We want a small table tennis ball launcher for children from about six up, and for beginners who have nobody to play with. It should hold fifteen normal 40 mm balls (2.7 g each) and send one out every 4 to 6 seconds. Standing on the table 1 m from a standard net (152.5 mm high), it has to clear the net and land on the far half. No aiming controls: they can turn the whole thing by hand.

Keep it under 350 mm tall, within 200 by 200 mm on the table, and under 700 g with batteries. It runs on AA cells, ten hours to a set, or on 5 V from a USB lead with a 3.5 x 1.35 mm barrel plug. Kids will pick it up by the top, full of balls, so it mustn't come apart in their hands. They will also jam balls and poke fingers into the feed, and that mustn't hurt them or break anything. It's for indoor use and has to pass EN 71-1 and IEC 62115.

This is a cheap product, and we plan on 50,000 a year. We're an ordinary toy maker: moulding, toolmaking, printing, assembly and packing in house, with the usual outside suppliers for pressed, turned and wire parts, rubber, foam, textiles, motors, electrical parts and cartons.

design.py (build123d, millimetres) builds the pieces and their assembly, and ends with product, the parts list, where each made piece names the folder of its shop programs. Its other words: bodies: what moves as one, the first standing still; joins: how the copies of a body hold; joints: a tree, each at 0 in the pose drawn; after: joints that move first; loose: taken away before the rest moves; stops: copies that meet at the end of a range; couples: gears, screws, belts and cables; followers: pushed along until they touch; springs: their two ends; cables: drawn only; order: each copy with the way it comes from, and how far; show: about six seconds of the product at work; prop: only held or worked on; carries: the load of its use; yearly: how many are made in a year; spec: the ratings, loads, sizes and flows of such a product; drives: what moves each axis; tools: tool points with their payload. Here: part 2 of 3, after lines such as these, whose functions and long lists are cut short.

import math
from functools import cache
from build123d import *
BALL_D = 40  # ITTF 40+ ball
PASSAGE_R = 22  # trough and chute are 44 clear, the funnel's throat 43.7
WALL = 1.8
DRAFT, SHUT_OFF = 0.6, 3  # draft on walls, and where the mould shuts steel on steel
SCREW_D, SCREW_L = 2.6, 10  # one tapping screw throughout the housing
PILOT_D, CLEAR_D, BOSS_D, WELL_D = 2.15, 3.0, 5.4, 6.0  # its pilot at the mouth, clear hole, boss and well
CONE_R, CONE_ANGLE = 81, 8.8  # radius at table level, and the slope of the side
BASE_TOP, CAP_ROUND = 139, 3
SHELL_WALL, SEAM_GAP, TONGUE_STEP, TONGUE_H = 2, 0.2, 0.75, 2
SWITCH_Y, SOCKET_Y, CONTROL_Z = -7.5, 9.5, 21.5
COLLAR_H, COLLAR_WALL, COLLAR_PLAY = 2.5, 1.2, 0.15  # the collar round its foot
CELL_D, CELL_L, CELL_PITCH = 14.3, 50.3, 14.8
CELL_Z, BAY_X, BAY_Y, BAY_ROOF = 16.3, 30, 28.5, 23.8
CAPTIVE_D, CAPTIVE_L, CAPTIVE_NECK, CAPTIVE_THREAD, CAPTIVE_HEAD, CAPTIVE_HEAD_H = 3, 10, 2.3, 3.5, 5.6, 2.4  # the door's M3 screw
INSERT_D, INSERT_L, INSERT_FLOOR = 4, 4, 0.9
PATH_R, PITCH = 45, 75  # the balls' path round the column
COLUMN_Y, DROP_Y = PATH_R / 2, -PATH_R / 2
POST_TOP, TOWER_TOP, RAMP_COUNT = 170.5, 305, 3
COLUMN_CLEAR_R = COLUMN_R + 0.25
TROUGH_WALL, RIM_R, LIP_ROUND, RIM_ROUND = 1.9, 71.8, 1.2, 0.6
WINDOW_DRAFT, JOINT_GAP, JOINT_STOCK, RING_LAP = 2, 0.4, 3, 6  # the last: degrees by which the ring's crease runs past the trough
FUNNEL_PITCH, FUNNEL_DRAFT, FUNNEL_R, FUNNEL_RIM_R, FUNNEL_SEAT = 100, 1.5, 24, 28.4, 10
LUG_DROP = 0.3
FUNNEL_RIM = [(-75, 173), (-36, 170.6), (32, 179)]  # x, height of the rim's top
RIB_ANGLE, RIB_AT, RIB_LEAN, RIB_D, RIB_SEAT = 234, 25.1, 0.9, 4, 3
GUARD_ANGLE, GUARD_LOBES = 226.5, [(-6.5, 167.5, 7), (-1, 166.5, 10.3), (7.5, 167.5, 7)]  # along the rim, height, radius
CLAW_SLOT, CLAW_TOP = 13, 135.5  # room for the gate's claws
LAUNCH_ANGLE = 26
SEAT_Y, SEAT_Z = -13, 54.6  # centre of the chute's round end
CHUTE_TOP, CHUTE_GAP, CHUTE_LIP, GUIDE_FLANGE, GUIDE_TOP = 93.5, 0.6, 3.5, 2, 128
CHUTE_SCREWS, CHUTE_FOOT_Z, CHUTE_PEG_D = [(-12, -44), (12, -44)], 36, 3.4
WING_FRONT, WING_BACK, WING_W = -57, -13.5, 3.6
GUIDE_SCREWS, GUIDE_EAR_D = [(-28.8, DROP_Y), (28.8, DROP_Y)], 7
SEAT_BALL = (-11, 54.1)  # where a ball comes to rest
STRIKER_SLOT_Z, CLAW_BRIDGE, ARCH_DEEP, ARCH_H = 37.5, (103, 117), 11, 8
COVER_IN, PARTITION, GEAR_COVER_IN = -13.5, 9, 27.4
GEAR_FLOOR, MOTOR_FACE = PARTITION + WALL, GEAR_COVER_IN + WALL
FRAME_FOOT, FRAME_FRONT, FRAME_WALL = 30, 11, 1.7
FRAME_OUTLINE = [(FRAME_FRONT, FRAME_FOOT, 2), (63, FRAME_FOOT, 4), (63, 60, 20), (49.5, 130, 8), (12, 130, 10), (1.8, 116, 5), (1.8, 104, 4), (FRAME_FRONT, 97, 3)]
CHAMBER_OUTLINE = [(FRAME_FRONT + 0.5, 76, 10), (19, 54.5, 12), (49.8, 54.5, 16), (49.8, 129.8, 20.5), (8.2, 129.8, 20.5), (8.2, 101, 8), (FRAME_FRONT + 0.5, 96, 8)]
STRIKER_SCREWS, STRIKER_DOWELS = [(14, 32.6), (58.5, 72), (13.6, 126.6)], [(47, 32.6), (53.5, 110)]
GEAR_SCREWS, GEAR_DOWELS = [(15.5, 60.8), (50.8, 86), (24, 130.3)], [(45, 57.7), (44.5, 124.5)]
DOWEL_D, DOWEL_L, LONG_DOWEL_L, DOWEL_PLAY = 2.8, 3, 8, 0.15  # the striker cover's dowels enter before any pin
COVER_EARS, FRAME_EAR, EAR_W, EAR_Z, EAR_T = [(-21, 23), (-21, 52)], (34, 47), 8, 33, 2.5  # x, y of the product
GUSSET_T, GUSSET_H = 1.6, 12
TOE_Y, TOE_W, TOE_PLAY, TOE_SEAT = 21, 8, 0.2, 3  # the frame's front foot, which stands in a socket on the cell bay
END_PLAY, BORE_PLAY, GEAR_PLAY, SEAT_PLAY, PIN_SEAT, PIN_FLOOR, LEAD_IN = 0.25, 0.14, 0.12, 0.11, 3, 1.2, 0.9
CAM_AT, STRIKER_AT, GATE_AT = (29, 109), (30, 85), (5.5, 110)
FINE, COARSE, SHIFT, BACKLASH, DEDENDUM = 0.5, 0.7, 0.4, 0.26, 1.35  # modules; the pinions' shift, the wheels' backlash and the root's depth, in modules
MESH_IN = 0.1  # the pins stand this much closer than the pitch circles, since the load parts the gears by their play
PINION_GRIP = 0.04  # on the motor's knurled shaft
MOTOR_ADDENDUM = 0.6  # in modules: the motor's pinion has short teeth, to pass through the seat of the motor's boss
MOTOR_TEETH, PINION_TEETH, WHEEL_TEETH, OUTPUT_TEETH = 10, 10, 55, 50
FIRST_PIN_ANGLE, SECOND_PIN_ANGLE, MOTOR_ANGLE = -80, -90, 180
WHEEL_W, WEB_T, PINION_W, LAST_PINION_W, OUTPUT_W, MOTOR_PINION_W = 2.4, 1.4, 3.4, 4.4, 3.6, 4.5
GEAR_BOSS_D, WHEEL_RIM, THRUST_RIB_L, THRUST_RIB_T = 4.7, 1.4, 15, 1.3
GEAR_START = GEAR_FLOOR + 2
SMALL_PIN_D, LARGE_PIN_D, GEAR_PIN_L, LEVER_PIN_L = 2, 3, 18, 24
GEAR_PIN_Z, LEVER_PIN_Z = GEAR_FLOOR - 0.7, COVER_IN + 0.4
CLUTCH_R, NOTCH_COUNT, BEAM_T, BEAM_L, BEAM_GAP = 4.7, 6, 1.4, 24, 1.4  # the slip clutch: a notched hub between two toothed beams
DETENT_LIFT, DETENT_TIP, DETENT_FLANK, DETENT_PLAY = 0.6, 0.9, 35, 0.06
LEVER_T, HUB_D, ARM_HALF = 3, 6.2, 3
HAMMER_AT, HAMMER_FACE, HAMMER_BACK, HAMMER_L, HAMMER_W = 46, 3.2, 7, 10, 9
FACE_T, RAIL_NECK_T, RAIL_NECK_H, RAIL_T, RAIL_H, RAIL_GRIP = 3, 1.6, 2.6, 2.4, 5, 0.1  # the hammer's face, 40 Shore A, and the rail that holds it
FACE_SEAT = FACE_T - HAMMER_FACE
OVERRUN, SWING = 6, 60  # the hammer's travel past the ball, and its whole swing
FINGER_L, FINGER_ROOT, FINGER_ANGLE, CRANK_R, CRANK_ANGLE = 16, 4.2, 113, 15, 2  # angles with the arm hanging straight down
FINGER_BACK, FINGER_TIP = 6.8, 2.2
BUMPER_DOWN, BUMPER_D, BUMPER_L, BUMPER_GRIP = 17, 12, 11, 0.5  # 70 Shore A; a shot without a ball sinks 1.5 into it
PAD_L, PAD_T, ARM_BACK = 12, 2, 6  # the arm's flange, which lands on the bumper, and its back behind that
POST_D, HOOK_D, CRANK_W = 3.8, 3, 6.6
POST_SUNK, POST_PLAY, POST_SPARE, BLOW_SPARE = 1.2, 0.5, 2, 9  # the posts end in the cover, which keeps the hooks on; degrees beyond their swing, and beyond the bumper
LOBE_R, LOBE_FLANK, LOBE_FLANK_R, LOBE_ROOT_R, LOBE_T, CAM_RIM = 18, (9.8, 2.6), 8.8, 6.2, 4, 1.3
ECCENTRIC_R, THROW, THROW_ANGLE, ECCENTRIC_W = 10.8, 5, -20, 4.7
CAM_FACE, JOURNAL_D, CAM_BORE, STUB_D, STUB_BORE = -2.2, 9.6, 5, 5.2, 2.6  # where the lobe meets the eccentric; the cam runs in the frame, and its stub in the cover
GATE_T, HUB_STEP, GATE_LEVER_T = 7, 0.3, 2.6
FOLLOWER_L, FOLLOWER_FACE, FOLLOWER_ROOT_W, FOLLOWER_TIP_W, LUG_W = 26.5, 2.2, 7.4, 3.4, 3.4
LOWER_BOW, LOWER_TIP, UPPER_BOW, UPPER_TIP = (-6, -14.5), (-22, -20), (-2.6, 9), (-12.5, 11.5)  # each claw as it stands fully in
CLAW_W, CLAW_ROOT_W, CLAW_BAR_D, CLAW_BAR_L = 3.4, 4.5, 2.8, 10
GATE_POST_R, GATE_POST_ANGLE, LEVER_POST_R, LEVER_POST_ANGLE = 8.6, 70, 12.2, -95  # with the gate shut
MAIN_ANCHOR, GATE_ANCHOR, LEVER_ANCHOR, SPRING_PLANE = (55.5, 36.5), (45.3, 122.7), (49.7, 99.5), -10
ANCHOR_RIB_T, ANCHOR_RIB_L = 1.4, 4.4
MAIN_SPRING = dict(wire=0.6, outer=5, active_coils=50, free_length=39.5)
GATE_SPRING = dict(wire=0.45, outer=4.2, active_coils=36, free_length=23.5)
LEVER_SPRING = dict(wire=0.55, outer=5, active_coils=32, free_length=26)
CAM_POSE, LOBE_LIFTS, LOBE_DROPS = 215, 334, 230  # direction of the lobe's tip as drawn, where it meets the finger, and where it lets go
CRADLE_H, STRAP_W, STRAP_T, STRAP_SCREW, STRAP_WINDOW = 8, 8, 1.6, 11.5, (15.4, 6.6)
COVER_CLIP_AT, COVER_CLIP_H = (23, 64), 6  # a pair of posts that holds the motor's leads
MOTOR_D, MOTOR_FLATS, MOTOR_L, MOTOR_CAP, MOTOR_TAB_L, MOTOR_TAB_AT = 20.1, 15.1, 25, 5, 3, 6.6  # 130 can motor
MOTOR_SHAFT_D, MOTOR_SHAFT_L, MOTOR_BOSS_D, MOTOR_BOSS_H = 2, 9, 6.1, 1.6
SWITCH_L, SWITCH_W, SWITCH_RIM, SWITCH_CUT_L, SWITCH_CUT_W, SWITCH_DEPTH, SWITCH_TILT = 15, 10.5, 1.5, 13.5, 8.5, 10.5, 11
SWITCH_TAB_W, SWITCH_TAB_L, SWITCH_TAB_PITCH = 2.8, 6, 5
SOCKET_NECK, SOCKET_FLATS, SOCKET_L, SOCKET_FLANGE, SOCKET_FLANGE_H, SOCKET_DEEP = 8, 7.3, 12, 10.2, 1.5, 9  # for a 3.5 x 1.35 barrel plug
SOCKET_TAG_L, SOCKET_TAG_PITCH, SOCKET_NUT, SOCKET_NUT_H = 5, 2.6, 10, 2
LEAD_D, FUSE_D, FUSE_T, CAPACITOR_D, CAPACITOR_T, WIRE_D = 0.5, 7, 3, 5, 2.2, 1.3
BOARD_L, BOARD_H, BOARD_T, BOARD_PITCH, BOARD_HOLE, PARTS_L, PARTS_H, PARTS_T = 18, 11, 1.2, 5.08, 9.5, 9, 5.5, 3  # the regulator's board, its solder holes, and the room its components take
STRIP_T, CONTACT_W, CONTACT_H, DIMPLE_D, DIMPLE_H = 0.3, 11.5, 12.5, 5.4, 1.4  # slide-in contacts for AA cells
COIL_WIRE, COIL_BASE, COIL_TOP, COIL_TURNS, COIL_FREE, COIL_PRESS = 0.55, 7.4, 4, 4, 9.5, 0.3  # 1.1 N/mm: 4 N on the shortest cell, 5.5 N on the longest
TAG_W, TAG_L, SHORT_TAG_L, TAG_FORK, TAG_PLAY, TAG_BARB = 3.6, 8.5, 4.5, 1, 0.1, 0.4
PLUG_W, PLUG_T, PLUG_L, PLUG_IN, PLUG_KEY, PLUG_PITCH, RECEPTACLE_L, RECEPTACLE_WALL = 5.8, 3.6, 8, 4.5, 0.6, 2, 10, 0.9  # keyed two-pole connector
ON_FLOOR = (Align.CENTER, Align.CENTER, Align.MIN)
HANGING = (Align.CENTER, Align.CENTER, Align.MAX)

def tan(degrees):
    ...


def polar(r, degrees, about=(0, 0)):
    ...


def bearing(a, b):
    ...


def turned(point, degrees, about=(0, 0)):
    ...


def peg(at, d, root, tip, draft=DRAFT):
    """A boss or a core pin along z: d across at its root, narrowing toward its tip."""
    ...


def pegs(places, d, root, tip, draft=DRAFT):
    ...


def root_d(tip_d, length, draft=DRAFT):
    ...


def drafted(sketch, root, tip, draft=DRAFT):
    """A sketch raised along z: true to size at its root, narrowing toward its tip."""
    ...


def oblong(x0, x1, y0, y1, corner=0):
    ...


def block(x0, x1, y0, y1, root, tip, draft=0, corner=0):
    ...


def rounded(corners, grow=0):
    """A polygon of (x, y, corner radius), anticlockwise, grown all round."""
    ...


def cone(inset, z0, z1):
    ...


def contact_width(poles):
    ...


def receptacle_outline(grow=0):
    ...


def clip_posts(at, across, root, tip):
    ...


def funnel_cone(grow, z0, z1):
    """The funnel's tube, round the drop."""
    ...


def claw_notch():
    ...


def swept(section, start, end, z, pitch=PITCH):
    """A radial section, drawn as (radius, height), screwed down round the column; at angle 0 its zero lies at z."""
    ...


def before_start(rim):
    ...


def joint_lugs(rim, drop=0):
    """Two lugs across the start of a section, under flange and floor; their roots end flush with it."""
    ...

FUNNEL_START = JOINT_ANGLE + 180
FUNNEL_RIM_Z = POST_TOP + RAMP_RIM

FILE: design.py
def funnel_place():
    return Location((0, COLUMN_Y, 0), FUNNEL_START)


def u_section(r, height, slope):
    """A filled half round with drafted sides, round x = 0."""
    tangent = polar(r, -slope)
    with BuildSketch(mode=Mode.PRIVATE) as section:
        with BuildLine():
            ThreePointArc((-tangent[0], tangent[1]), (0, -r), tangent)
            out = tangent[0] + (height - tangent[1]) * tan(slope)
            Polyline(tangent, (out, height), (-out, height), (-tangent[0], tangent[1]))
        make_face()
    return section.sketch


def funnel_body(wall, lead=0, bottom=BASE_TOP - FUNNEL_SEAT):
    """Trough and tube, filled: wall = 0 is the inside."""
    section = Pos(PATH_R, 0) * u_section(PASSAGE_R + wall, 30 - wall, FUNNEL_DRAFT)
    with BuildPart(mode=Mode.PRIVATE) as body:
        add(funnel_place() * swept(section, -lead, 270 - FUNNEL_START, FUNNEL_RIM_Z, FUNNEL_PITCH))
        add(funnel_cone(wall - TROUGH_WALL, bottom, 204 - wall))
    return body.part


def under_funnel_rim(lift, reach=0):
    (x0, z0), middle, (x1, z1) = rim = [(x, z + lift) for x, z in FUNNEL_RIM]
    with BuildSketch(Plane.XZ, mode=Mode.PRIVATE) as side:
        with BuildLine():
            ThreePointArc(*rim)
            Polyline((x1, z1), (x1 + 1 + reach, z1), (x1 + 1 + reach, -reach), (x0 - 1 - reach, -reach), (x0 - 1 - reach, z0), (x0, z0))
        make_face()
    return Solid.extrude(Pos(0, -CONE_R - reach, 0) * side.sketch.face(), (0, 2 * (CONE_R + reach), 0))


def funnel_guard():
    """The three-lobed tab that keeps balls from jumping the rim."""
    inner, outer, root = PATH_R + PASSAGE_R + 0.5, PATH_R + PASSAGE_R + 2.3, POST_TOP - 0.5
    with BuildPart(mode=Mode.PRIVATE) as guard:
        with BuildSketch(Plane.YZ.offset(PATH_R)):
            for along, z, r in GUARD_LOBES:
                with Locations((along, z)):
                    Circle(r)
        extrude(amount=PATH_R)
        add(peg((0, 0), 2 * outer, root, root + 10, 2) - peg((0, 0), 2 * inner + 0.7, root + 10, root, 2), mode=Mode.INTERSECT)
    return Location((0, COLUMN_Y, 0), GUARD_ANGLE) * guard.part


def make_funnel():
    with BuildSketch() as plan:
        with Locations((0, COLUMN_Y)):
            Circle(RIM_R + 0.3)
        Polygon((0, COLUMN_Y), polar(200, FUNNEL_START, (0, COLUMN_Y)), polar(200, 270, (0, COLUMN_Y)), align=None, mode=Mode.INTERSECT)
        with Locations((0, DROP_Y)):
            Circle(FUNNEL_RIM_R)
        with Locations((0, COLUMN_Y)):
            Circle(COLUMN_CLEAR_R, mode=Mode.SUBTRACT)
        fillet(plan.vertices().sort_by_distance((-10, DROP_Y - FUNNEL_RIM_R, 0))[0], 60)
    with BuildPart() as funnel:
        add(drafted(plan.sketch, POST_TOP - 5, POST_TOP + 15, 0))
        add(under_funnel_rim(-TROUGH_WALL), mode=Mode.SUBTRACT)
        add(funnel_body(TROUGH_WALL, JOINT_STOCK))
        add(funnel_place() * before_start(FUNNEL_RIM_Z), mode=Mode.SUBTRACT)
        for out, d, z in ((0, RIB_D, BASE_TOP - RIB_SEAT), (RIB_LEAN, root_d(RIB_D, 40), BASE_TOP - RIB_SEAT + 40)):
            with BuildSketch(Plane.XY.offset(z)), Locations(polar(RIB_AT + out, RIB_ANGLE, (0, DROP_Y))):
                Circle(d / 2)
        loft()
        add(under_funnel_rim(0), mode=Mode.INTERSECT)
        add(funnel_place() * joint_lugs(FUNNEL_RIM_Z, LUG_DROP))
        add(funnel_guard())
        add(funnel_body(0, JOINT_STOCK + 0.5, GUIDE_TOP - 2), mode=Mode.SUBTRACT)
        add(claw_notch(), mode=Mode.SUBTRACT)
    return funnel.part


# ================================================================ chute and drop guide
def chute_body(wall, reach=70):
    """The sloping U and its round end, filled: wall = 0 is the inside."""
    section = Plane.XZ.location * u_section(PASSAGE_R + wall, 50 - wall, 1).face()
    with BuildPart(mode=Mode.PRIVATE) as body:
        add(Solid.extrude(section, (0, -reach, reach * tan(LAUNCH_ANGLE))))
        add(Solid.revolve((section & Solid.make_box(60, 20, 200, Plane((0, -10, -100)))).face(), 180, Axis.Z))
    return Pos(0, SEAT_Y, SEAT_Z) * body.part


def striker_slot(reach=20):
    flare = (CHUTE_TOP - STRIKER_SLOT_Z) * tan(SHUT_OFF)
    half = CLAW_SLOT / 2 + flare
    return block(-half, half, SEAT_Y + 10 - flare, SEAT_Y + PASSAGE_R + reach, CHUTE_TOP, STRIKER_SLOT_Z, SHUT_OFF)


def make_chute():
    ear_top = CHUTE_TOP - WALL
    with BuildPart() as chute:
        add(chute_body(WALL + CHUTE_LIP) & block(-CONE_R, CONE_R, -CONE_R, WING_FRONT + 10, 20, CHUTE_TOP))
        add(cone(SHELL_WALL + CHUTE_GAP + WALL, 10, CHUTE_TOP + 10), mode=Mode.SUBTRACT)  # leaves the lip behind the port
        add(chute_body(WALL))
        add(cone(SHELL_WALL + CHUTE_GAP, 20, CHUTE_TOP), mode=Mode.INTERSECT)
        with BuildSketch(Plane.XY.offset(ear_top)), Locations((0, DROP_Y)):
            SlotCenterToCenter(2 * GUIDE_SCREWS[1][0], GUIDE_EAR_D)
        extrude(amount=WALL)
        add(pegs(GUIDE_SCREWS, BOSS_D, ear_top, CHUTE_TOP - SCREW_L - 0.8))
        add(pegs(CHUTE_SCREWS, root_d(BOSS_D, 20), CHUTE_FOOT_Z + 20, CHUTE_FOOT_Z))
        add(peg((0, SEAT_Y), root_d(CHUTE_PEG_D, 8), BAY_ROOF + WALL + 8, BAY_ROOF + WALL))
        add(chute_body(0, 75), mode=Mode.SUBTRACT)
        add(striker_slot(), mode=Mode.SUBTRACT)
        add(pegs(GUIDE_SCREWS, PILOT_D, CHUTE_TOP, CHUTE_TOP - SCREW_L + 0.5) + pegs(CHUTE_SCREWS, PILOT_D, CHUTE_FOOT_Z, CHUTE_FOOT_Z + 13), mode=Mode.SUBTRACT)
    return chute.part


def guide_tube(wall, top=GUIDE_TOP):
    return peg((0, DROP_Y), 2 * (PASSAGE_R + 0.45 + wall), CHUTE_TOP, top)


def guide_arches():
    """Ways under the tube's edge: behind for the lower claw, in front for the ball as it rolls off that claw and as it leaves."""
    half, rear, front = CLAW_SLOT / 2 + 0.4, DROP_Y + PASSAGE_R, DROP_Y - PASSAGE_R
    return [block(-half, half, rear - 4, rear + 4, CHUTE_TOP, CLAW_BRIDGE[0], SHUT_OFF),
            block(-PASSAGE_R, PASSAGE_R, front - 4, front + ARCH_DEEP, CHUTE_TOP, CHUTE_TOP + ARCH_H, SHUT_OFF)]


def guide_notch():
    """The way for the upper claw."""
    half, rear = CLAW_SLOT / 2 + 0.4, DROP_Y + PASSAGE_R
    return block(-half, half, rear - 4, rear + 4, GUIDE_TOP, CLAW_BRIDGE[1], SHUT_OFF)


def make_drop_guide():
    inner = PASSAGE_R + 0.3
    with BuildPart() as guide:
        add(guide_tube(WALL - 0.2))
        with BuildSketch(Plane.XY.offset(CHUTE_TOP)):
            for side in (-1, 1):
                add(oblong(side * inner, side * (inner + WING_W), WING_FRONT, WING_BACK, 1))
            with Locations((0, DROP_Y)):
                SlotCenterToCenter(2 * GUIDE_SCREWS[1][0], GUIDE_EAR_D)
        extrude(amount=GUIDE_FLANGE)
        add([guide_tube(0), guide_notch(), *guide_arches()], mode=Mode.SUBTRACT)
        add(pegs(GUIDE_SCREWS, CLEAR_D, CHUTE_TOP, CHUTE_TOP + GUIDE_FLANGE, 0), mode=Mode.SUBTRACT)
    return guide.part


# ================================================================ the mechanism's layout
FIRST_PIN = polar(COARSE * (PINION_TEETH + OUTPUT_TEETH) / 2 - MESH_IN, FIRST_PIN_ANGLE, CAM_AT)
SECOND_PIN = polar(FINE * (PINION_TEETH + WHEEL_TEETH) / 2 - MESH_IN, SECOND_PIN_ANGLE, FIRST_PIN)
MOTOR_AT = polar(FINE * (MOTOR_TEETH + WHEEL_TEETH) / 2 - MESH_IN, MOTOR_ANGLE, FIRST_PIN)
STRAP_SCREWS = [(MOTOR_AT[0], MOTOR_AT[1] + side * STRAP_SCREW) for side in (-1, 1)]
OUTPUT_Z = GEAR_START + 0.2
THIRD_GEAR_Z = GEAR_START
FIRST_GEAR_Z = THIRD_GEAR_Z + LAST_PINION_W + WHEEL_W + 0.1
SECOND_GEAR_Z = FIRST_GEAR_Z + (PINION_W - WHEEL_W) / 2 - PINION_W
MOTOR_PINION_Z, MOTOR_END = GEAR_COVER_IN - 0.4 - MOTOR_PINION_W, MOTOR_FACE + MOTOR_L
HUB_LOW, STRIKER_HUB, GATE_HUB = LEVER_PIN_Z + PIN_SEAT + END_PLAY, LEVER_T / 2 + HUB_STEP, GATE_T / 2 + HUB_STEP
GATE_LEVER_FACE, CAM_SHOULDER, PIN_BOTTOM = -GATE_HUB - 0.1, CAM_FACE + LOBE_T, LEVER_PIN_Z + LEVER_PIN_L + 0.2
POST_TIP, POST_SHOULDER = COVER_IN - POST_SUNK, SPRING_PLANE + MAIN_SPRING["outer"] / 2 + 0.2


def meshed(at, turn, teeth, mate_at, mate_teeth):
    """Direction of a tooth of the mate, if a tooth of this gear points along turn."""
    line = bearing(at, mate_at)
    return line + 180 + 180 / mate_teeth - (turn - line) * teeth / mate_teeth


def tangent_from(pivot, centre, r):
    """Angle between the line to a circle's centre and the tangent to it."""
    return math.degrees(math.asin(r / math.dist(pivot, centre)))


THIRD_TURN = meshed(CAM_AT, CAM_POSE, OUTPUT_TEETH, FIRST_PIN, PINION_TEETH)
SECOND_TURN = meshed(FIRST_PIN, THIRD_TURN, WHEEL_TEETH, SECOND_PIN, PINION_TEETH)
FIRST_TURN = meshed(SECOND_PIN, SECOND_TURN, WHEEL_TEETH, FIRST_PIN, PINION_TEETH)
MOTOR_TURN = meshed(FIRST_PIN, FIRST_TURN, WHEEL_TEETH, MOTOR_AT, MOTOR_TEETH)

STRIKER_REST = -LAUNCH_ANGLE - OVERRUN
BUMPER_AT = turned((-ARM_HALF - BUMPER_D / 2, -BUMPER_DOWN), STRIKER_REST, STRIKER_AT)
LEVER_PINS = [STRIKER_AT, GATE_AT, BUMPER_AT]

# A ball leans on the resting hammer, and rolls back onto its seat as the hammer is drawn.
HAMMER_POINT = turned((-HAMMER_FACE, -HAMMER_AT), STRIKER_REST, STRIKER_AT)
SEAT_TO_FACE = math.dist(HAMMER_POINT, SEAT_BALL) * math.cos(math.radians(bearing(HAMMER_POINT, SEAT_BALL) - STRIKER_REST - 180))
ROLL_BACK = (BALL_D / 2 - SEAT_TO_FACE) / math.cos(math.radians(OVERRUN))
BALL_AT = polar(ROLL_BACK, 180 - LAUNCH_ANGLE, SEAT_BALL)

ECCENTRIC_CENTRE = polar(THROW, CAM_POSE + THROW_ANGLE, CAM_AT)
FOLLOWER_SHUT = bearing(GATE_AT, CAM_AT) - tangent_from(GATE_AT, CAM_AT, ECCENTRIC_R + FOLLOWER_FACE + THROW)
GATE_SWING = bearing(GATE_AT, CAM_AT) - tangent_from(GATE_AT, CAM_AT, ECCENTRIC_R + FOLLOWER_FACE - THROW) - FOLLOWER_SHUT
GATE_POSE = bearing(GATE_AT, ECCENTRIC_CENTRE) - tangent_from(GATE_AT, ECCENTRIC_CENTRE, ECCENTRIC_R + FOLLOWER_FACE) - FOLLOWER_SHUT


def hook_ends(post, anchor):
    """Where a spring's hooks bear, on the far sides of its two posts."""
    return polar(-HOOK_D / 2, bearing(post, anchor), post), polar(-HOOK_D / 2, bearing(anchor, post), anchor)


GATE_POST, LEVER_POST = polar(GATE_POST_R, GATE_POST_ANGLE), polar(LEVER_POST_R, LEVER_POST_ANGLE)
GATE_POST_D = root_d(HOOK_D, -GATE_T / 2 - SPRING_PLANE)
ANCHORS = [MAIN_ANCHOR, GATE_ANCHOR, LEVER_ANCHOR]
MAIN_ENDS = hook_ends(polar(CRANK_R, STRIKER_REST + CRANK_ANGLE, STRIKER_AT), MAIN_ANCHOR)
GATE_ENDS = hook_ends(turned(GATE_POST, GATE_POSE, GATE_AT), GATE_ANCHOR)
LEVER_ENDS = hook_ends(turned(LEVER_POST, GATE_POSE, GATE_AT), LEVER_ANCHOR)


# ================================================================ gearbox housing
def plate_outline(corners, bosses, grow=0.3):
    with BuildSketch(mode=Mode.PRIVATE) as outline:
        add(rounded(corners, grow))
        with Locations(*bosses):
            Circle(BOSS_D / 2 + 0.5)
    return outline.sketch


def chamber_wall(corners, root, tip):
    lean = abs(tip - root) * tan(DRAFT)
    return drafted(rounded(corners), root, tip) - drafted(rounded(corners, lean - FRAME_WALL), tip, root)


def pin_seat(at, d, mouth, bottom, lead_in=0.3):
    """A blind bore with a lead-in, for the end of a pin."""
    way = math.copysign(1, bottom - mouth)
    return [peg(at, d + SEAT_PLAY, mouth, bottom, 0), peg(at, d + SEAT_PLAY + 2 * lead_in, mouth, mouth + way * (lead_in + 0.1), 45)]


def ear(at, root, gussets, gusset_end):
    """A slotted foot, drafted from its plate and true to size at its screw; the gussets stand so far beside the screw."""
    (x, y), way = at, math.copysign(1, at[0])
    tip, lean = x + way * EAR_W / 2, abs(x - root) * tan(DRAFT)
    half = max(EAR_W / 2, gussets[-1] + GUSSET_T / 2 + 0.2) + lean
    with BuildPart(mode=Mode.PRIVATE) as foot:
        with BuildSketch(Plane.YZ.offset(y)):
            Polygon((EAR_Z + 1, root), (EAR_Z + GUSSET_H, root), (EAR_Z + EAR_T + 0.5, gusset_end), (EAR_Z + 1, gusset_end), align=None)
        extrude(amount=EAR_W, both=True)
        add(Compound([block(y + out - GUSSET_T / 2, y + out + GUSSET_T / 2, EAR_Z, EAR_Z + GUSSET_H + 3, root, gusset_end, DRAFT) for out in gussets]), mode=Mode.INTERSECT)
        add(block(y - half, y + half, EAR_Z - lean, EAR_Z + EAR_T + lean, root, tip, DRAFT))
        with BuildSketch(Plane.XZ.offset(-EAR_Z - EAR_T / 2)) as slot, Locations((y, tip)):
            SlotCenterToCenter(EAR_W, CLEAR_D, rotation=90)
        extrude(slot.sketch, amount=EAR_T, both=True, mode=Mode.SUBTRACT)
    return foot.part


def journal(play, z0, z1):
    """The cam's neck, or with play its bore in the frame."""
    return peg((0, 0), root_d(JOURNAL_D + play, OUTPUT_Z - z0), z0, z1)


def make_gearbox_frame():
    striker_bosses, gear_bosses = STRIKER_SCREWS + STRIKER_DOWELS, GEAR_SCREWS + GEAR_DOWELS
    pilot_end, cam_mouth = COVER_IN + SCREW_L + 1, CAM_SHOULDER + END_PLAY
    mouths = [hub + END_PLAY for hub in (STRIKER_HUB, GATE_HUB, BUMPER_L / 2)]
    with BuildPart() as frame:
        with BuildSketch(Plane.XY.offset(PARTITION)):
            add(plate_outline(FRAME_OUTLINE, striker_bosses + LEVER_PINS))
            add(plate_outline(CHAMBER_OUTLINE, gear_bosses, 0.4))
            add(oblong(TOE_Y - TOE_W / 2, TOE_Y + TOE_W / 2, BAY_ROOF + WALL, FRAME_FOOT + 1, 0.8))
        extrude(amount=WALL)
        add(chamber_wall(FRAME_OUTLINE, PARTITION, COVER_IN) - block(-5, FRAME_FRONT + 3, FRAME_FOOT + 3, 140, COVER_IN, PARTITION, DRAFT))  # open toward the chute
        add(chamber_wall(CHAMBER_OUTLINE, GEAR_FLOOR, GEAR_COVER_IN))
        add(pegs(striker_bosses, BOSS_D + 0.3, PARTITION, COVER_IN) + pegs(gear_bosses, BOSS_D + 0.2, GEAR_FLOOR, GEAR_COVER_IN))
        add(ear(FRAME_EAR, GEAR_FLOOR, [0], FRAME_EAR[0] - EAR_W / 2))
        add([peg(at, HUB_D, PARTITION, mouth) for at, mouth in zip(LEVER_PINS, mouths)] + pegs(LEVER_PINS, BOSS_D, GEAR_FLOOR, PIN_BOTTOM + PIN_FLOOR))
        add([peg(FIRST_PIN, GEAR_BOSS_D, GEAR_FLOOR, THIRD_GEAR_Z - END_PLAY), peg(SECOND_PIN, GEAR_BOSS_D, GEAR_FLOOR, SECOND_GEAR_Z - END_PLAY)])
        add([peg(CAM_AT, JOURNAL_D + 2 * WALL, GEAR_FLOOR, OUTPUT_Z - END_PLAY), peg(CAM_AT, JOURNAL_D + 2 * WALL, PARTITION, cam_mouth)])
        add(pegs(ANCHORS, POST_D + 0.1, PARTITION, POST_SHOULDER) + pegs(ANCHORS, HOOK_D, POST_SHOULDER, POST_TIP))
        for at, reach in ((GATE_ANCHOR, ANCHOR_RIB_L + 0.6), (LEVER_ANCHOR, ANCHOR_RIB_L)):  # ribs tie these posts to the wall
            add(block(at[0], at[0] + reach, at[1] - ANCHOR_RIB_T / 2, at[1] + ANCHOR_RIB_T / 2, PARTITION, POST_SHOULDER + 0.5, DRAFT))
        add([Pos(*CAM_AT) * journal(BORE_PLAY + 0.06, cam_mouth, OUTPUT_Z), peg(CAM_AT, JOURNAL_D + 1, cam_mouth, cam_mouth + 0.4, 45)], mode=Mode.SUBTRACT)
        add(pegs(STRIKER_SCREWS, PILOT_D, COVER_IN, pilot_end) + pegs(STRIKER_SCREWS, PILOT_D + 0.7, GEAR_FLOOR, pilot_end), mode=Mode.SUBTRACT)
        add(pegs(GEAR_SCREWS, PILOT_D, GEAR_COVER_IN, GEAR_FLOOR + 1), mode=Mode.SUBTRACT)
        add(pegs(STRIKER_DOWELS, DOWEL_D + DOWEL_PLAY, COVER_IN, PARTITION - 1) + pegs(GEAR_DOWELS, DOWEL_D + DOWEL_PLAY, GEAR_COVER_IN, GEAR_FLOOR + 1), mode=Mode.SUBTRACT)
        add(pegs(STRIKER_DOWELS, DOWEL_D + DOWEL_PLAY + 0.8, COVER_IN, COVER_IN + 0.5, 45), mode=Mode.SUBTRACT)  # lead-ins
        for at, mouth in zip(LEVER_PINS, mouths):  # deep seats keep the pins upright against the springs until the cover is on
            fit = PIN_BOTTOM - PIN_SEAT
            add([*pin_seat(at, LARGE_PIN_D, mouth, PIN_BOTTOM), peg(at, root_d(LARGE_PIN_D + SEAT_PLAY + 0.01, fit - mouth), mouth, fit)], mode=Mode.SUBTRACT)
        for at, mouth in ((FIRST_PIN, THIRD_GEAR_Z), (SECOND_PIN, SECOND_GEAR_Z)):
            add(pin_seat(at, SMALL_PIN_D, mouth - END_PLAY, GEAR_PIN_Z), mode=Mode.SUBTRACT)
    return frame.part


def post_way(pivot, post, swing, spare=POST_SPARE):
    """The arc that a spring's post runs along."""
    return Edge.make_three_point_arc(*[turned(post, turn, pivot) for turn in (-spare, swing / 2, swing + POST_SPARE)])


def make_striker_cover():
    striker_way = post_way(STRIKER_AT, polar(CRANK_R, STRIKER_REST + CRANK_ANGLE), SWING, BLOW_SPARE)
    gate_ways = [post_way(GATE_AT, post, GATE_SWING) for post in (GATE_POST, LEVER_POST)]
    beside = (EAR_W + GUSSET_T) / 2
    with BuildPart() as cover:
        with BuildSketch(Plane.XY.offset(COVER_IN)):
            add(plate_outline(FRAME_OUTLINE, STRIKER_SCREWS + STRIKER_DOWELS + LEVER_PINS, 0.1))
            for way in gate_ways:
                SlotArc(way, HOOK_D + 2 * (POST_PLAY + WALL - 0.2))
            for way in (striker_way, *gate_ways):
                SlotArc(way, HOOK_D + 2 * POST_PLAY, mode=Mode.SUBTRACT)
            with Locations(*ANCHORS):  # these holes prop the anchor posts
                Circle((HOOK_D + DOWEL_PLAY) / 2, mode=Mode.SUBTRACT)
            with Locations(*STRIKER_SCREWS):
                Circle(CLEAR_D / 2, mode=Mode.SUBTRACT)
        extrude(amount=-WALL)
        add([ear(at, COVER_IN - WALL, [-beside, beside], at[0] - EAR_W / 4) for at in COVER_EARS])
        add(pegs(ANCHORS, HOOK_D + DOWEL_PLAY + 1.2, COVER_IN, COVER_IN - 0.7, 45), mode=Mode.SUBTRACT)  # lead-ins
        add(pegs(STRIKER_DOWELS, DOWEL_D, COVER_IN, COVER_IN + LONG_DOWEL_L, 1))
        for at, d, mouth in zip([CAM_AT, *LEVER_PINS], (STUB_D + 0.05, *[LARGE_PIN_D] * 3), (HUB_LOW, HUB_LOW, HUB_LOW, -BUMPER_L / 2)):
            add(peg(at, d + HUB_D - LARGE_PIN_D + 0.2, COVER_IN, mouth - END_PLAY))
            add(pin_seat(at, d, mouth - END_PLAY, LEVER_PIN_Z - 0.2, LEAD_IN), mode=Mode.SUBTRACT)
    return cover.part


def motor_outline(grow):
    with BuildSketch(mode=Mode.PRIVATE) as outline:
        Circle(MOTOR_D / 2 + grow)
        Rectangle(2 * MOTOR_D, MOTOR_FLATS + 2 * grow, mode=Mode.INTERSECT)
    return outline.sketch


def make_gear_cover():
    cam_end, pilot_end = OUTPUT_Z + OUTPUT_W + END_PLAY, MOTOR_END - SCREW_L - 1
    with BuildPart() as cover:
        with BuildSketch(Plane.XY.offset(GEAR_COVER_IN)):
            add(plate_outline(CHAMBER_OUTLINE, GEAR_SCREWS + GEAR_DOWELS + STRAP_SCREWS, 0.1))
            add(Pos(*MOTOR_AT) * motor_outline(2))
            with Locations(*GEAR_SCREWS):
                Circle(CLEAR_D / 2, mode=Mode.SUBTRACT)
            with Locations(MOTOR_AT):
                Circle(MOTOR_BOSS_D / 2 + 0.05, mode=Mode.SUBTRACT)
        extrude(amount=WALL)
        add(pegs(GEAR_DOWELS, DOWEL_D, GEAR_COVER_IN, GEAR_COVER_IN - DOWEL_L, 1))
        add(drafted(Pos(*MOTOR_AT) * motor_outline(1.7), MOTOR_FACE, MOTOR_FACE + CRADLE_H))
        add(pegs(STRAP_SCREWS, BOSS_D + 0.4, MOTOR_FACE, MOTOR_END))
        add(drafted(Pos(*MOTOR_AT) * motor_outline(0.3), MOTOR_FACE + CRADLE_H, MOTOR_FACE, 1.5), mode=Mode.SUBTRACT)
        add(pegs(STRAP_SCREWS, PILOT_D, MOTOR_END, pilot_end) + pegs(STRAP_SCREWS, PILOT_D + 0.8, GEAR_COVER_IN, pilot_end), mode=Mode.SUBTRACT)
        add(clip_posts(COVER_CLIP_AT, 0, MOTOR_FACE, MOTOR_FACE + COVER_CLIP_H))
        for turn in (45, 135):  # ribs that keep the output gear on its hub
            add(Location(CAM_AT, turn) * block(-THRUST_RIB_L / 2, THRUST_RIB_L / 2, -THRUST_RIB_T / 2, THRUST_RIB_T / 2, GEAR_COVER_IN, cam_end + 0.1, DRAFT))
        for at, gear in ((FIRST_PIN, FIRST_GEAR_Z), (SECOND_PIN, SECOND_GEAR_Z)):
            mouth = gear + PINION_W + WHEEL_W + END_PLAY
            add(peg(at, SMALL_PIN_D + 1.8, GEAR_COVER_IN, mouth))
            add(pin_seat(at, SMALL_PIN_D, mouth, GEAR_PIN_Z + GEAR_PIN_L + 0.2), mode=Mode.SUBTRACT)
    return cover.part


def make_motor_strap():
    with BuildPart() as strap:
        with BuildSketch():
            SlotCenterToCenter(2 * STRAP_SCREW, STRAP_W, rotation=90)
            RectangleRounded(MOTOR_D, MOTOR_FLATS - 2, 4)
            RectangleRounded(*STRAP_WINDOW, 2, mode=Mode.SUBTRACT)  # passes over the terminals and the capacitor
            with Locations((0, -STRAP_SCREW), (0, STRAP_SCREW)):
                Circle(CLEAR_D / 2, mode=Mode.SUBTRACT)
        extrude(amount=STRAP_T)
    return strap.part


# ================================================================ gears
@cache
def gear_outline(module, teeth, shift, backlash=0, addendum=1):
    """Involute teeth of 20 degrees, one of them along +x; each flank is the arc through three points of the involute."""
    pitch_r, pressure = module * teeth / 2, math.radians(20)
    base, tip, root = pitch_r * math.cos(pressure), pitch_r + module * (addendum + shift), pitch_r - module * (DEDENDUM - shift)

    def half(r):
        roll = math.acos(min(base / r, 1))
        return math.degrees((math.pi / 2 + 2 * shift * math.tan(pressure) - backlash) / teeth + math.tan(pressure) - pressure - math.tan(roll) + roll)

    start = max(base, root)
    radii = (start, 0.55 * start + 0.45 * tip, tip)
    edges = []
    for k in range(teeth):
        mid, next_mid = 360 * k / teeth, 360 * (k + 1) / teeth
        rising, falling = ([polar(r, mid + side * half(r)) for r in radii[::-side]] for side in (-1, 1))
        gap = [falling[-1], polar(root, mid + half(start) + 1), polar(root, next_mid - half(start) - 1), polar(start, next_mid - half(start))]
        edges += [Edge.make_three_point_arc(*rising), Edge.make_line(rising[-1], falling[0]), Edge.make_three_point_arc(*falling)]
        edges += [Edge.make_line(a, b) for a, b in (zip(gap, gap[1:]) if base > root else [(gap[0], gap[-1])])]
    return Face(Wire(edges))


def running_bore(d, z0, z1, play=BORE_PLAY):
    return [peg((0, 0), d + play, z0, z1, 0), peg((0, 0), d + play + 0.4, z0, z0 + 0.3, 45), peg((0, 0), d + play + 0.4, z1, z1 - 0.3, 45)]


def compound_gear(module, pinion_w):
    """A pinion on z = 0 under its wheel, whose web is thinned from the pinion's side."""
    rim = FINE * (WHEEL_TEETH / 2 - DEDENDUM - SHIFT) - WHEEL_RIM
    with BuildPart(mode=Mode.PRIVATE) as gear:
        add(drafted(gear_outline(FINE, WHEEL_TEETH, -SHIFT, BACKLASH), pinion_w, pinion_w + WHEEL_W, 0))
        add(peg((0, 0), 2 * rim, pinion_w, pinion_w + WHEEL_W - WEB_T, 10), mode=Mode.SUBTRACT)
        add(drafted(gear_outline(module, PINION_TEETH, SHIFT), 0, pinion_w + WHEEL_W - WEB_T, 0))
        add(running_bore(SMALL_PIN_D, 0, pinion_w + WHEEL_W, GEAR_PLAY), mode=Mode.SUBTRACT)
    return gear.part


def make_fine_gear():
    return compound_gear(FINE, PINION_W)


def make_third_gear():
    return compound_gear(COARSE, LAST_PINION_W)


def make_motor_pinion():
    with BuildPart() as pinion:
        add(drafted(gear_outline(FINE, MOTOR_TEETH, SHIFT, addendum=MOTOR_ADDENDUM), 0, MOTOR_PINION_W, 0))
        add(running_bore(MOTOR_SHAFT_D, 0, MOTOR_PINION_W, -PINION_GRIP), mode=Mode.SUBTRACT)
    return pinion.part


def detent(play=0, sink=0):
    """A tooth of the clutch, which points down at the hub from +y; with play and sink, its notch."""
    tip, back = CLUTCH_R - DETENT_LIFT, CLUTCH_R + BEAM_T / 2
    narrow, wide = (DETENT_TIP / 2 + play + (y - tip) * tan(DETENT_FLANK) for y in (tip - sink, back))
    return rounded([(-narrow, tip - sink, 0.25), (narrow, tip - sink, 0.25), (wide, back, 0), (-wide, back, 0)])


def make_output_gear():
    """Each of two beams holds a tooth in the cam's hub; in a jam they spring out, at about 0.27 N m."""
    face = CLUTCH_R + 0.2
    with BuildPart() as gear:
        add(drafted(gear_outline(COARSE, OUTPUT_TEETH, -SHIFT, BACKLASH), 0, OUTPUT_W, 0))
        with BuildSketch() as slots:
            Circle(CLUTCH_R + BORE_PLAY / 2)
            for side in (-1, 1):
                add(oblong(-BEAM_L / 2, BEAM_L / 2, side * (face - BEAM_GAP), side * face, 0.6))
                add(oblong(-BEAM_L / 2, BEAM_L / 2, side * (face + BEAM_T), side * (face + BEAM_T + BEAM_GAP), 0.6))
            with PolarLocations(0, 2):
                add(detent(), mode=Mode.SUBTRACT)
        extrude(slots.sketch, amount=OUTPUT_W, mode=Mode.SUBTRACT)
    return gear.part

# ================================================================ cam, striker and gate
def lobe_outline():
    """A snail that turns clockwise: its flank leads, and it drops sharply behind its tip on +x."""
    with BuildSketch(mode=Mode.PRIVATE) as lobe:
        with Locations(LOBE_FLANK):
            Circle(LOBE_FLANK_R)
        Polygon((0, 0), (0, -LOBE_R), (LOBE_R + 2, -LOBE_R), (LOBE_R + 2, 0.2), (LOBE_ROOT_R - 2.2, 1.2), align=None, mode=Mode.INTERSECT)
        Circle(LOBE_R, mode=Mode.INTERSECT)
        Circle(LOBE_ROOT_R)
        fillet(lobe.vertices().filter_by(lambda v: abs(math.hypot(v.X, v.Y) - LOBE_ROOT_R) < 0.01), 0.8)
    return lobe.sketch


def make_cam():
    eccentric, top = polar(THROW, THROW_ANGLE), OUTPUT_Z + OUTPUT_W
    with BuildSketch() as hollow:
        with Locations(LOBE_FLANK):
            Circle(LOBE_FLANK_R - CAM_RIM)
        add(oblong(LOBE_ROOT_R + 0.2, LOBE_R, -LOBE_R, 0.4 - CAM_RIM), mode=Mode.INTERSECT)
        fillet(hollow.vertices(), 0.6)
    with BuildSketch() as hub:
        Circle(CLUTCH_R)
        with PolarLocations(0, NOTCH_COUNT):
            add(detent(DETENT_PLAY, 0.15), mode=Mode.SUBTRACT)
    with BuildPart() as cam:
        add(peg((0, 0), STUB_D, LEVER_PIN_Z, HUB_LOW, 0))
        chamfer(cam.edges().sort_by(Axis.Z)[0], 0.3)
        add(peg(eccentric, 2 * ECCENTRIC_R, CAM_FACE, CAM_FACE - ECCENTRIC_W, 0))
        add(peg(eccentric, 2 * (ECCENTRIC_R - CAM_RIM), CAM_FACE - ECCENTRIC_W, CAM_FACE - 1.4, 1), mode=Mode.SUBTRACT)
        add(peg((0, 0), root_d(STUB_D + 0.4, CAM_FACE - HUB_LOW), CAM_FACE, HUB_LOW))
        add(drafted(lobe_outline(), CAM_FACE, CAM_SHOULDER, 0))
        add(drafted(hollow.sketch, CAM_SHOULDER, CAM_FACE + 1.2, 1), mode=Mode.SUBTRACT)
        add(journal(0, CAM_SHOULDER, OUTPUT_Z - 0.1))
        add(drafted(hub.sketch, OUTPUT_Z - 0.1, top) & peg((0, 0), 2 * (CLUTCH_R + OUTPUT_W - 0.2), OUTPUT_Z - 0.1, top, 45))  # with a lead-in
        add([peg((0, 0), CAM_BORE, top, CAM_FACE), peg((0, 0), STUB_BORE, LEVER_PIN_Z, CAM_FACE)], mode=Mode.SUBTRACT)
    return cam.part


def make_striker():
    """Drawn hanging straight down, with the hammer's face toward -x."""
    near, far, crank = -HAMMER_AT + HAMMER_L / 2, -HAMMER_AT - HAMMER_L / 2, polar(CRANK_R, CRANK_ANGLE)
    head = [(FACE_SEAT, far, 0.4), (HAMMER_BACK, far, 4), (HAMMER_BACK, near, 3), (FACE_SEAT, near, 0.4)]
    with BuildPart() as striker:
        with BuildSketch():
            Polygon((-ARM_HALF, 0), (-ARM_HALF, -BUMPER_DOWN - PAD_L / 2 - 1), (FACE_SEAT + 0.8, near - 1), (ARM_BACK - 0.5, near - 1), (ARM_BACK, -BUMPER_DOWN - 2), (ARM_BACK, -BUMPER_DOWN + 2), (FINGER_ROOT - 0.2, 0), align=None)
            Polygon((0, 0), (FINGER_L, 0), (FINGER_L - 0.5, FINGER_TIP), (0, FINGER_BACK), (-FINGER_BACK, FINGER_ROOT), rotation=FINGER_ANGLE, align=None)
            with Locations(Location(polar(CRANK_R / 2, CRANK_ANGLE), CRANK_ANGLE)):
                SlotCenterToCenter(CRANK_R, CRANK_W)
            Circle(FINGER_ROOT)
        extrude(amount=LEVER_T / 2, both=True)
        for side in (-1, 1):
            add(drafted(rounded(head), 0, side * HAMMER_W / 2))
            add(block(-ARM_HALF, PAD_T - ARM_HALF, -BUMPER_DOWN - PAD_L / 2, -BUMPER_DOWN + PAD_L / 2, side * LEVER_T / 2, side * HAMMER_W / 2, DRAFT, 0.6))
        add(drafted(face_rail(), -HAMMER_W, HAMMER_W, 0), mode=Mode.SUBTRACT)
        add([peg((0, 0), HUB_D + 0.2, 0, HUB_LOW), peg((0, 0), HUB_D + 0.2, 0, STRIKER_HUB)])
        add([peg(crank, POST_D, 0, POST_SHOULDER), peg(crank, HOOK_D, POST_SHOULDER, POST_TIP)])
        add(running_bore(LARGE_PIN_D, HUB_LOW, STRIKER_HUB), mode=Mode.SUBTRACT)
    return striker.part


def face_rail(grip=0):
    """The T-shaped rail behind the hammer's rubber face; with grip it is taller than its groove."""
    half, neck = RAIL_H / 2 + grip, RAIL_NECK_H / 2
    with BuildSketch(mode=Mode.PRIVATE) as rail:
        add(oblong(FACE_SEAT - 0.5, FACE_SEAT + RAIL_NECK_T + 0.5, -HAMMER_AT - neck, -HAMMER_AT + neck))
        add(oblong(FACE_SEAT + RAIL_NECK_T, FACE_SEAT + RAIL_NECK_T + RAIL_T, -HAMMER_AT - half, -HAMMER_AT + half, 0.5))
    return rail.sketch


def make_hammer_face():
    """A cut length of rubber profile, drawn in the striker's place."""
    near, far = -HAMMER_AT + HAMMER_L / 2, -HAMMER_AT - HAMMER_L / 2
    with BuildPart() as face:
        with BuildSketch():
            add(rounded([(-HAMMER_FACE, far, 0.8), (FACE_SEAT, far, 0), (FACE_SEAT, near, 0), (-HAMMER_FACE, near, 0.8)]))
            add(face_rail(RAIL_GRIP))
        extrude(amount=HAMMER_W / 2, both=True)
    return face.part


def claw_outline(bow, tip):
    """An arc from the pivot to a round tip; its back, away from the balls, thickens toward the root."""
    spine = Edge.make_three_point_arc((0, 0), bow, tip)
    centre, inner = tuple(spine.arc_center)[:2], spine.radius - CLAW_W / 2
    angles = [bearing(centre, at) for at in ((0, 0), bow, tip)]
    belly = [polar(inner, angle, centre) for angle in angles]
    back = [polar(inner + width, angle, centre) for width, angle in zip((CLAW_ROOT_W, (CLAW_ROOT_W + CLAW_W) / 2, CLAW_W), angles)]
    with BuildSketch(mode=Mode.PRIVATE) as claw:
        with BuildLine():
            ThreePointArc(*belly)
            ThreePointArc(belly[-1], spine @ 1 + spine % 1 * CLAW_W / 2, back[-1])
            ThreePointArc(*back)
            Line(back[0], belly[0])
        make_face()
    return claw.sketch


def make_gate():
    """Drawn shut: the lower claw reaches under the queue, and the upper one is drawn back. That one is short, so the first ball is free by the time the second lands on it."""
    claws = [[LOWER_BOW, LOWER_TIP], [turned(point, -GATE_SWING) for point in (UPPER_BOW, UPPER_TIP)]]
    face = GATE_T / 2
    with BuildPart() as gate:
        add([drafted(claw_outline(bow, tip), face, -face) for bow, tip in claws])
        add([peg((0, 0), HUB_D - 0.2, face, side * GATE_HUB) for side in (-1, 1)])
        add([peg(tip, CLAW_BAR_D, face, side * CLAW_BAR_L / 2) for _, tip in claws for side in (-1, 1)])
        add(peg(GATE_POST, GATE_POST_D, -face, POST_TIP))
        add(running_bore(LARGE_PIN_D, -GATE_HUB, GATE_HUB), mode=Mode.SUBTRACT)
    return gate.part


def make_gate_lever():
    """Drawn with the gate shut: its tail rides on the eccentric, and its lug pushes the gate's post."""
    back, face, tip = GATE_LEVER_FACE - GATE_LEVER_T, -GATE_POST_D / 2, GATE_POST_R + 2
    tail = [(0, FOLLOWER_FACE, 0), (-2, -2, 0), (HUB_D / 2, FOLLOWER_FACE - FOLLOWER_ROOT_W, 2), (FOLLOWER_L, FOLLOWER_FACE - FOLLOWER_TIP_W, 1), (FOLLOWER_L, FOLLOWER_FACE, 1)]
    lug = [(0, face, 0), (-1, face - LUG_W, 0), (tip, face - LUG_W + 0.8, 1), (tip, face, 1)]
    with BuildPart() as lever:
        with BuildSketch(Plane.XY.offset(back)):
            Circle(HUB_D / 2 + 0.2)
            add(Rot(0, 0, FOLLOWER_SHUT) * rounded(tail))
            add(Rot(0, 0, GATE_POST_ANGLE) * rounded(lug))
            with Locations(Location(polar(LEVER_POST_R / 2, LEVER_POST_ANGLE), LEVER_POST_ANGLE)):
                SlotCenterToCenter(LEVER_POST_R, POST_D + 1.4)
        extrude(amount=GATE_LEVER_T)
        add([peg((0, 0), HUB_D, back, HUB_LOW), peg(LEVER_POST, root_d(HOOK_D, back - SPRING_PLANE), back, POST_TIP)])
        add(running_bore(LARGE_PIN_D, HUB_LOW, GATE_LEVER_FACE), mode=Mode.SUBTRACT)
    return lever.part


def tube(outer, bore, length):
    with BuildPart(mode=Mode.PRIVATE) as sleeve:
        Cylinder(outer / 2, length, align=ON_FLOOR)
        Cylinder(bore / 2, length, align=ON_FLOOR, mode=Mode.SUBTRACT)
    return sleeve.part


def make_bumper():
    return tube(BUMPER_D, LARGE_PIN_D - BUMPER_GRIP, BUMPER_L)


def make_main_spring():
    return tube(MAIN_SPRING["outer"], MAIN_SPRING["outer"] - 2 * MAIN_SPRING["wire"], math.dist(*MAIN_ENDS))


def make_gate_spring():
    return tube(GATE_SPRING["outer"], GATE_SPRING["outer"] - 2 * GATE_SPRING["wire"], math.dist(*GATE_ENDS))


def make_lever_spring():
    return tube(LEVER_SPRING["outer"], LEVER_SPRING["outer"] - 2 * LEVER_SPRING["wire"], math.dist(*LEVER_ENDS))


# ================================================================ bought parts
def make_screw():
    with BuildPart() as screw:
        with BuildSketch(Plane.XZ):
            Polygon((0, -SCREW_L), (0.25, -SCREW_L), (SCREW_D / 2, -SCREW_L + 2.1), (SCREW_D / 2, 0), (2.45, 0), (2.45, 1.25), (1.65, 2.15), (0, 2.15), align=None)
        revolve(axis=Axis.Z)
        for turn in (0, 90):  # cross recess
            add(Rot(0, 0, turn) * block(-1.3, 1.3, -0.3, 0.3, 2.15, 0.9), mode=Mode.SUBTRACT)
    return screw.part


def make_door_screw():
    """Threaded at its tip only; the neck is free in the door."""
    r, neck, head, run_out = CAPTIVE_D / 2, CAPTIVE_NECK / 2, CAPTIVE_HEAD / 2, CAPTIVE_THREAD - CAPTIVE_L
    with BuildPart() as screw:
        with BuildSketch(Plane.XZ):
            Polygon((0, -CAPTIVE_L), (neck, -CAPTIVE_L), (r, r - neck - CAPTIVE_L), (r, run_out), (neck, run_out), (neck, 0), (head, 0), (head, 1.1), (1.6, CAPTIVE_HEAD_H), (0, CAPTIVE_HEAD_H), align=None)
        revolve(axis=Axis.Z)
        for turn in (0, 90):  # cross recess
            add(Rot(0, 0, turn) * block(-1.4, 1.4, -0.3, 0.3, CAPTIVE_HEAD_H, 0.9), mode=Mode.SUBTRACT)
    return screw.part


def make_door_insert():
    with BuildPart() as insert:
        Cylinder(INSERT_D / 2, INSERT_L, align=HANGING)
        Cylinder(CAPTIVE_D / 2, INSERT_L, align=HANGING, mode=Mode.SUBTRACT)
    return insert.part


def pin(d, length):
    with BuildPart(mode=Mode.PRIVATE) as dowel:
        Cylinder(d / 2, length, align=ON_FLOOR)
        chamfer(dowel.edges().filter_by(GeomType.CIRCLE), d / 10)
    return dowel.part


def make_gear_pin():
    return pin(SMALL_PIN_D, GEAR_PIN_L)


def make_lever_pin():
    return pin(LARGE_PIN_D, LEVER_PIN_L)


PLUS_END = BAY_Y - STRIP_T - DIMPLE_H  # the cell's pip lies on the dimple
COIL_FITTED = BAY_Y - STRIP_T + PLUS_END - CELL_L


def contact(poles, tag_l):
    """A plate with a forked, barbed tag; x runs up the bay's wall. Each pole is "+", a dimple, or "-", a conical coil."""
    half, neck, barb, tip = contact_width(len(poles)) / 2, TAG_W / 2 - TAG_PLAY, CONTACT_H + WALL + TAG_PLAY, CONTACT_H + tag_l
    side = [(tip, neck - 0.2, 0.5), (barb, TAG_W / 2 + TAG_BARB, 0.1), (barb, neck, 0.1), (CONTACT_H, neck, 0.1), (CONTACT_H, half, 0.5), (0, half, 1)]
    rise = COIL_FITTED + COIL_PRESS - COIL_WIRE / 2 - 0.15
    with BuildPart(mode=Mode.PRIVATE) as plate:
        add(drafted(rounded([(x, -y, r) for x, y, r in side[::-1]] + side), 0, STRIP_T, 0))
        add(block(CONTACT_H - 2, tip, -TAG_FORK / 2, TAG_FORK / 2, 0, STRIP_T), mode=Mode.SUBTRACT)  # the fork lets the barbs spring, and takes a lead
        for k, pole in enumerate(poles):
            at = (CONTACT_H - BAY_ROOF + CELL_Z, (k - (len(poles) - 1) / 2) * CELL_PITCH)
            if pole == "+":
                add(peg(at, DIMPLE_D, STRIP_T, STRIP_T + DIMPLE_H, 30))
                add(peg(at, DIMPLE_D - STRIP_T, 0, DIMPLE_H, 30), mode=Mode.SUBTRACT)
            else:
                taper = math.degrees(math.atan((COIL_TOP - COIL_BASE) / 2 / rise))
                with BuildLine(mode=Mode.PRIVATE) as wire:
                    Helix(rise / COIL_TURNS, rise, COIL_BASE / 2, (*at, STRIP_T + 0.15), cone_angle=taper)
                with BuildSketch(Plane(wire.line @ 0, z_dir=wire.line % 0)):
                    Circle(COIL_WIRE / 2)
                sweep(path=wire.line, is_frenet=True)
    return plate.part


def make_plus_contact():
    return contact("+", TAG_L)


def make_minus_contact():
    return contact("-", TAG_L)


def make_bridge_contact():
    return contact("+-", SHORT_TAG_L)


def plug_outline(grow=0):
    with BuildSketch(mode=Mode.PRIVATE) as outline:
        Rectangle(PLUG_T + 2 * grow, PLUG_W + 2 * grow)
        add(oblong(0, PLUG_T / 2 + PLUG_KEY + grow, -PLUG_KEY - grow, PLUG_KEY + grow))  # the key
    return outline.sketch


def make_motor_receptacle():
    with BuildPart() as receptacle:
        extrude(receptacle_outline(), RECEPTACLE_L)
        add(drafted(plug_outline(0.03), RECEPTACLE_L, RECEPTACLE_L - PLUG_IN, 0), mode=Mode.SUBTRACT)
    return receptacle.part


def make_motor_plug():
    with BuildPart() as plug:
        extrude(plug_outline(), PLUG_L)
        add(drafted(receptacle_outline(-0.2), PLUG_L, PLUG_L - 1, 0))  # grip
    return plug.part


def make_cell():
    with BuildPart() as cell:
        Cylinder(CELL_D / 2, CELL_L - 1.2, align=ON_FLOOR)
        fillet(cell.edges().filter_by(GeomType.CIRCLE), 0.45)
        Cylinder(2.55, CELL_L, align=ON_FLOOR)
    return cell.part


def make_ball():
    with BuildPart() as ball:
        Sphere(BALL_D / 2)
    return ball.part


def make_motor():
    with BuildPart() as motor:
        extrude(motor_outline(0), MOTOR_CAP - MOTOR_L)
        fillet(motor.faces().sort_by(Axis.Z)[-1].edges(), 0.9)
        add(drafted(motor_outline(-0.5), MOTOR_CAP - MOTOR_L, -MOTOR_L, 0))  # plastic end cap
        Cylinder(MOTOR_BOSS_D / 2, MOTOR_BOSS_H, align=ON_FLOOR)
        Cylinder(MOTOR_SHAFT_D / 2 + 0.02, 2 * MOTOR_BOSS_H + 2, mode=Mode.SUBTRACT)
        with Locations((0, 0, -MOTOR_L)):
            Cylinder(MOTOR_BOSS_D / 2, MOTOR_TAB_L / 2, align=HANGING)  # rear bearing
        with Locations((-MOTOR_TAB_AT, 0, -MOTOR_L), (MOTOR_TAB_AT, 0, -MOTOR_L)):
            Box(0.4, 2, MOTOR_TAB_L, align=HANGING)  # terminals
    return motor.part


def make_motor_shaft():
    with BuildPart() as shaft:
        add(peg((0, 0), MOTOR_SHAFT_D, -MOTOR_BOSS_H - 0.9, MOTOR_SHAFT_L, 0))
        chamfer(shaft.edges().group_by(Axis.Z)[-1], 0.2)
    return shaft.part


def make_capacitor():
    with BuildPart() as capacitor:
        Cylinder(CAPACITOR_D / 2, CAPACITOR_T)
        fillet(capacitor.edges().filter_by(GeomType.CIRCLE), 0.9)
        Cylinder(LEAD_D / 2, 2 * MOTOR_TAB_AT + 1, rotation=(0, 90, 0))
    return capacitor.part


FUSE_SPAN = SOCKET_Y - SWITCH_Y - SWITCH_TAB_PITCH


def radial_fuse(*leads):
    """A PTC disc whose leads are bent out to these places along y, and then along x."""
    with BuildPart(mode=Mode.PRIVATE) as fuse:
        Cylinder(FUSE_D / 2, FUSE_T)
        fillet(fuse.edges().filter_by(GeomType.CIRCLE), 1.2)
        for y in leads:
            root = math.copysign(2, y)
            with BuildLine() as lead:
                FilletPolyline((0, root, 0), (0, y, 0), (FUSE_D, y, 0), radius=1)
            with BuildSketch(Plane.XZ.offset(-root)):
                Circle(LEAD_D / 2)
            sweep(path=lead.line)
    return fuse.part


def make_fuse():
    """Each lead lies along the side of its tag."""
    return radial_fuse((LEAD_D - FUSE_SPAN) / 2 + 0.4, (FUSE_SPAN - LEAD_D) / 2 - 0.8)


def make_cell_fuse():
    """Each lead lies along the near prong of a contact's tag."""
    return radial_fuse(*[side * (CELL_PITCH - TAG_FORK / 2 - TAG_W / 2) / 2 for side in (-1, 1)])


def make_regulator():
    """The board stands on its long edge; its holes for in, ground and out lie along the top."""
    with BuildPart() as board:
        Box(BOARD_T, BOARD_L, BOARD_H, align=ON_FLOOR)
        with Locations((0, 0, COLLAR_H + 0.5)):
            Box(BOARD_T / 2 + PARTS_T, PARTS_L, PARTS_H, align=(Align.MIN, Align.CENTER, Align.MIN))
        with Locations(*[(0, k * BOARD_PITCH, BOARD_HOLE) for k in (-1, 0, 1)]):
            Cylinder(0.45, 2 * BOARD_T, rotation=(0, 90, 0), mode=Mode.SUBTRACT)
    return board.part


def make_switch_housing():
    with BuildPart() as housing:
        Box(SWITCH_L, SWITCH_W, SWITCH_RIM, align=ON_FLOOR)
        fillet(housing.edges().filter_by(Axis.Z), 1)
        chamfer(housing.faces().sort_by(Axis.Z)[-1].edges(), 0.5)
        Box(SWITCH_CUT_L - 0.3, SWITCH_CUT_W - 0.3, SWITCH_DEPTH, align=HANGING)
        with BuildSketch(Plane.XZ):  # snap wedges at both ends
            end = SWITCH_CUT_L / 2 - 0.2
            Polygon((end, -0.8), (end + 0.75, -2.4), (end, -SWITCH_DEPTH * 0.65), align=None)
            mirror(about=Plane.YZ)
        extrude(amount=SWITCH_CUT_W * 0.22, both=True)
        with Locations((0, 0, -4)):  # well for the rocker
            Box(SWITCH_CUT_L - 2.3, SWITCH_CUT_W - 1.7, SWITCH_L, align=ON_FLOOR, mode=Mode.SUBTRACT)
        with Locations(Location((0, 0, SWITCH_RIM / 2), (90, 0, 0))):
            Cylinder(0.65, SWITCH_CUT_W - 0.8, mode=Mode.SUBTRACT)
        with Locations((0, 0, -SWITCH_DEPTH), (SWITCH_TAB_PITCH, 0, -SWITCH_DEPTH)):
            Box(0.8, SWITCH_TAB_W, SWITCH_TAB_L, align=HANGING)
    return housing.part


def make_switch_rocker():
    r, top = SWITCH_CUT_L / 2 - 1.3, SWITCH_RIM / 2 + 0.3
    with BuildPart() as level:
        with BuildSketch(Plane.XZ):
            Circle(r)
            Polygon((0, top), (-r, top + r * tan(SWITCH_TILT)), (-r, -2), (r, -2), (r, top + r * tan(SWITCH_TILT)), align=None, mode=Mode.INTERSECT)
        extrude(amount=SWITCH_CUT_W / 2 - 1, both=True)
        Cylinder(0.6, SWITCH_CUT_W - 0.9, rotation=(90, 0, 0))
    with BuildPart() as rocker:
        with Locations(Location((0, 0, SWITCH_RIM / 2), (0, -SWITCH_TILT, 0))):
            add(level.part)
    return rocker.part


def make_socket_body():
    with BuildPart() as body:
        Cylinder(SOCKET_NECK / 2, SOCKET_L, align=HANGING)
        Box(SOCKET_NECK, SOCKET_FLATS, 2 * SOCKET_L, mode=Mode.INTERSECT)
        Cylinder(SOCKET_FLANGE / 2, SOCKET_FLANGE_H, align=ON_FLOOR)
        chamfer(body.edges().group_by(Axis.Z)[-1], 0.5)
        add(peg((0, 0), 3.9, SOCKET_FLANGE_H, SOCKET_FLANGE_H - SOCKET_DEEP, 0), mode=Mode.SUBTRACT)
    return body.part


def make_socket_contacts():
    with BuildPart() as contacts:
        add(peg((0, 0), 1.3, SOCKET_FLANGE_H - SOCKET_DEEP, SOCKET_FLANGE_H - 1, 0))
        with Locations(*[(0, k * SOCKET_TAG_PITCH, -SOCKET_L) for k in (-1, 0, 1)]):
            Box(1.6, 0.3, SOCKET_TAG_L, align=HANGING)
    return contacts.part
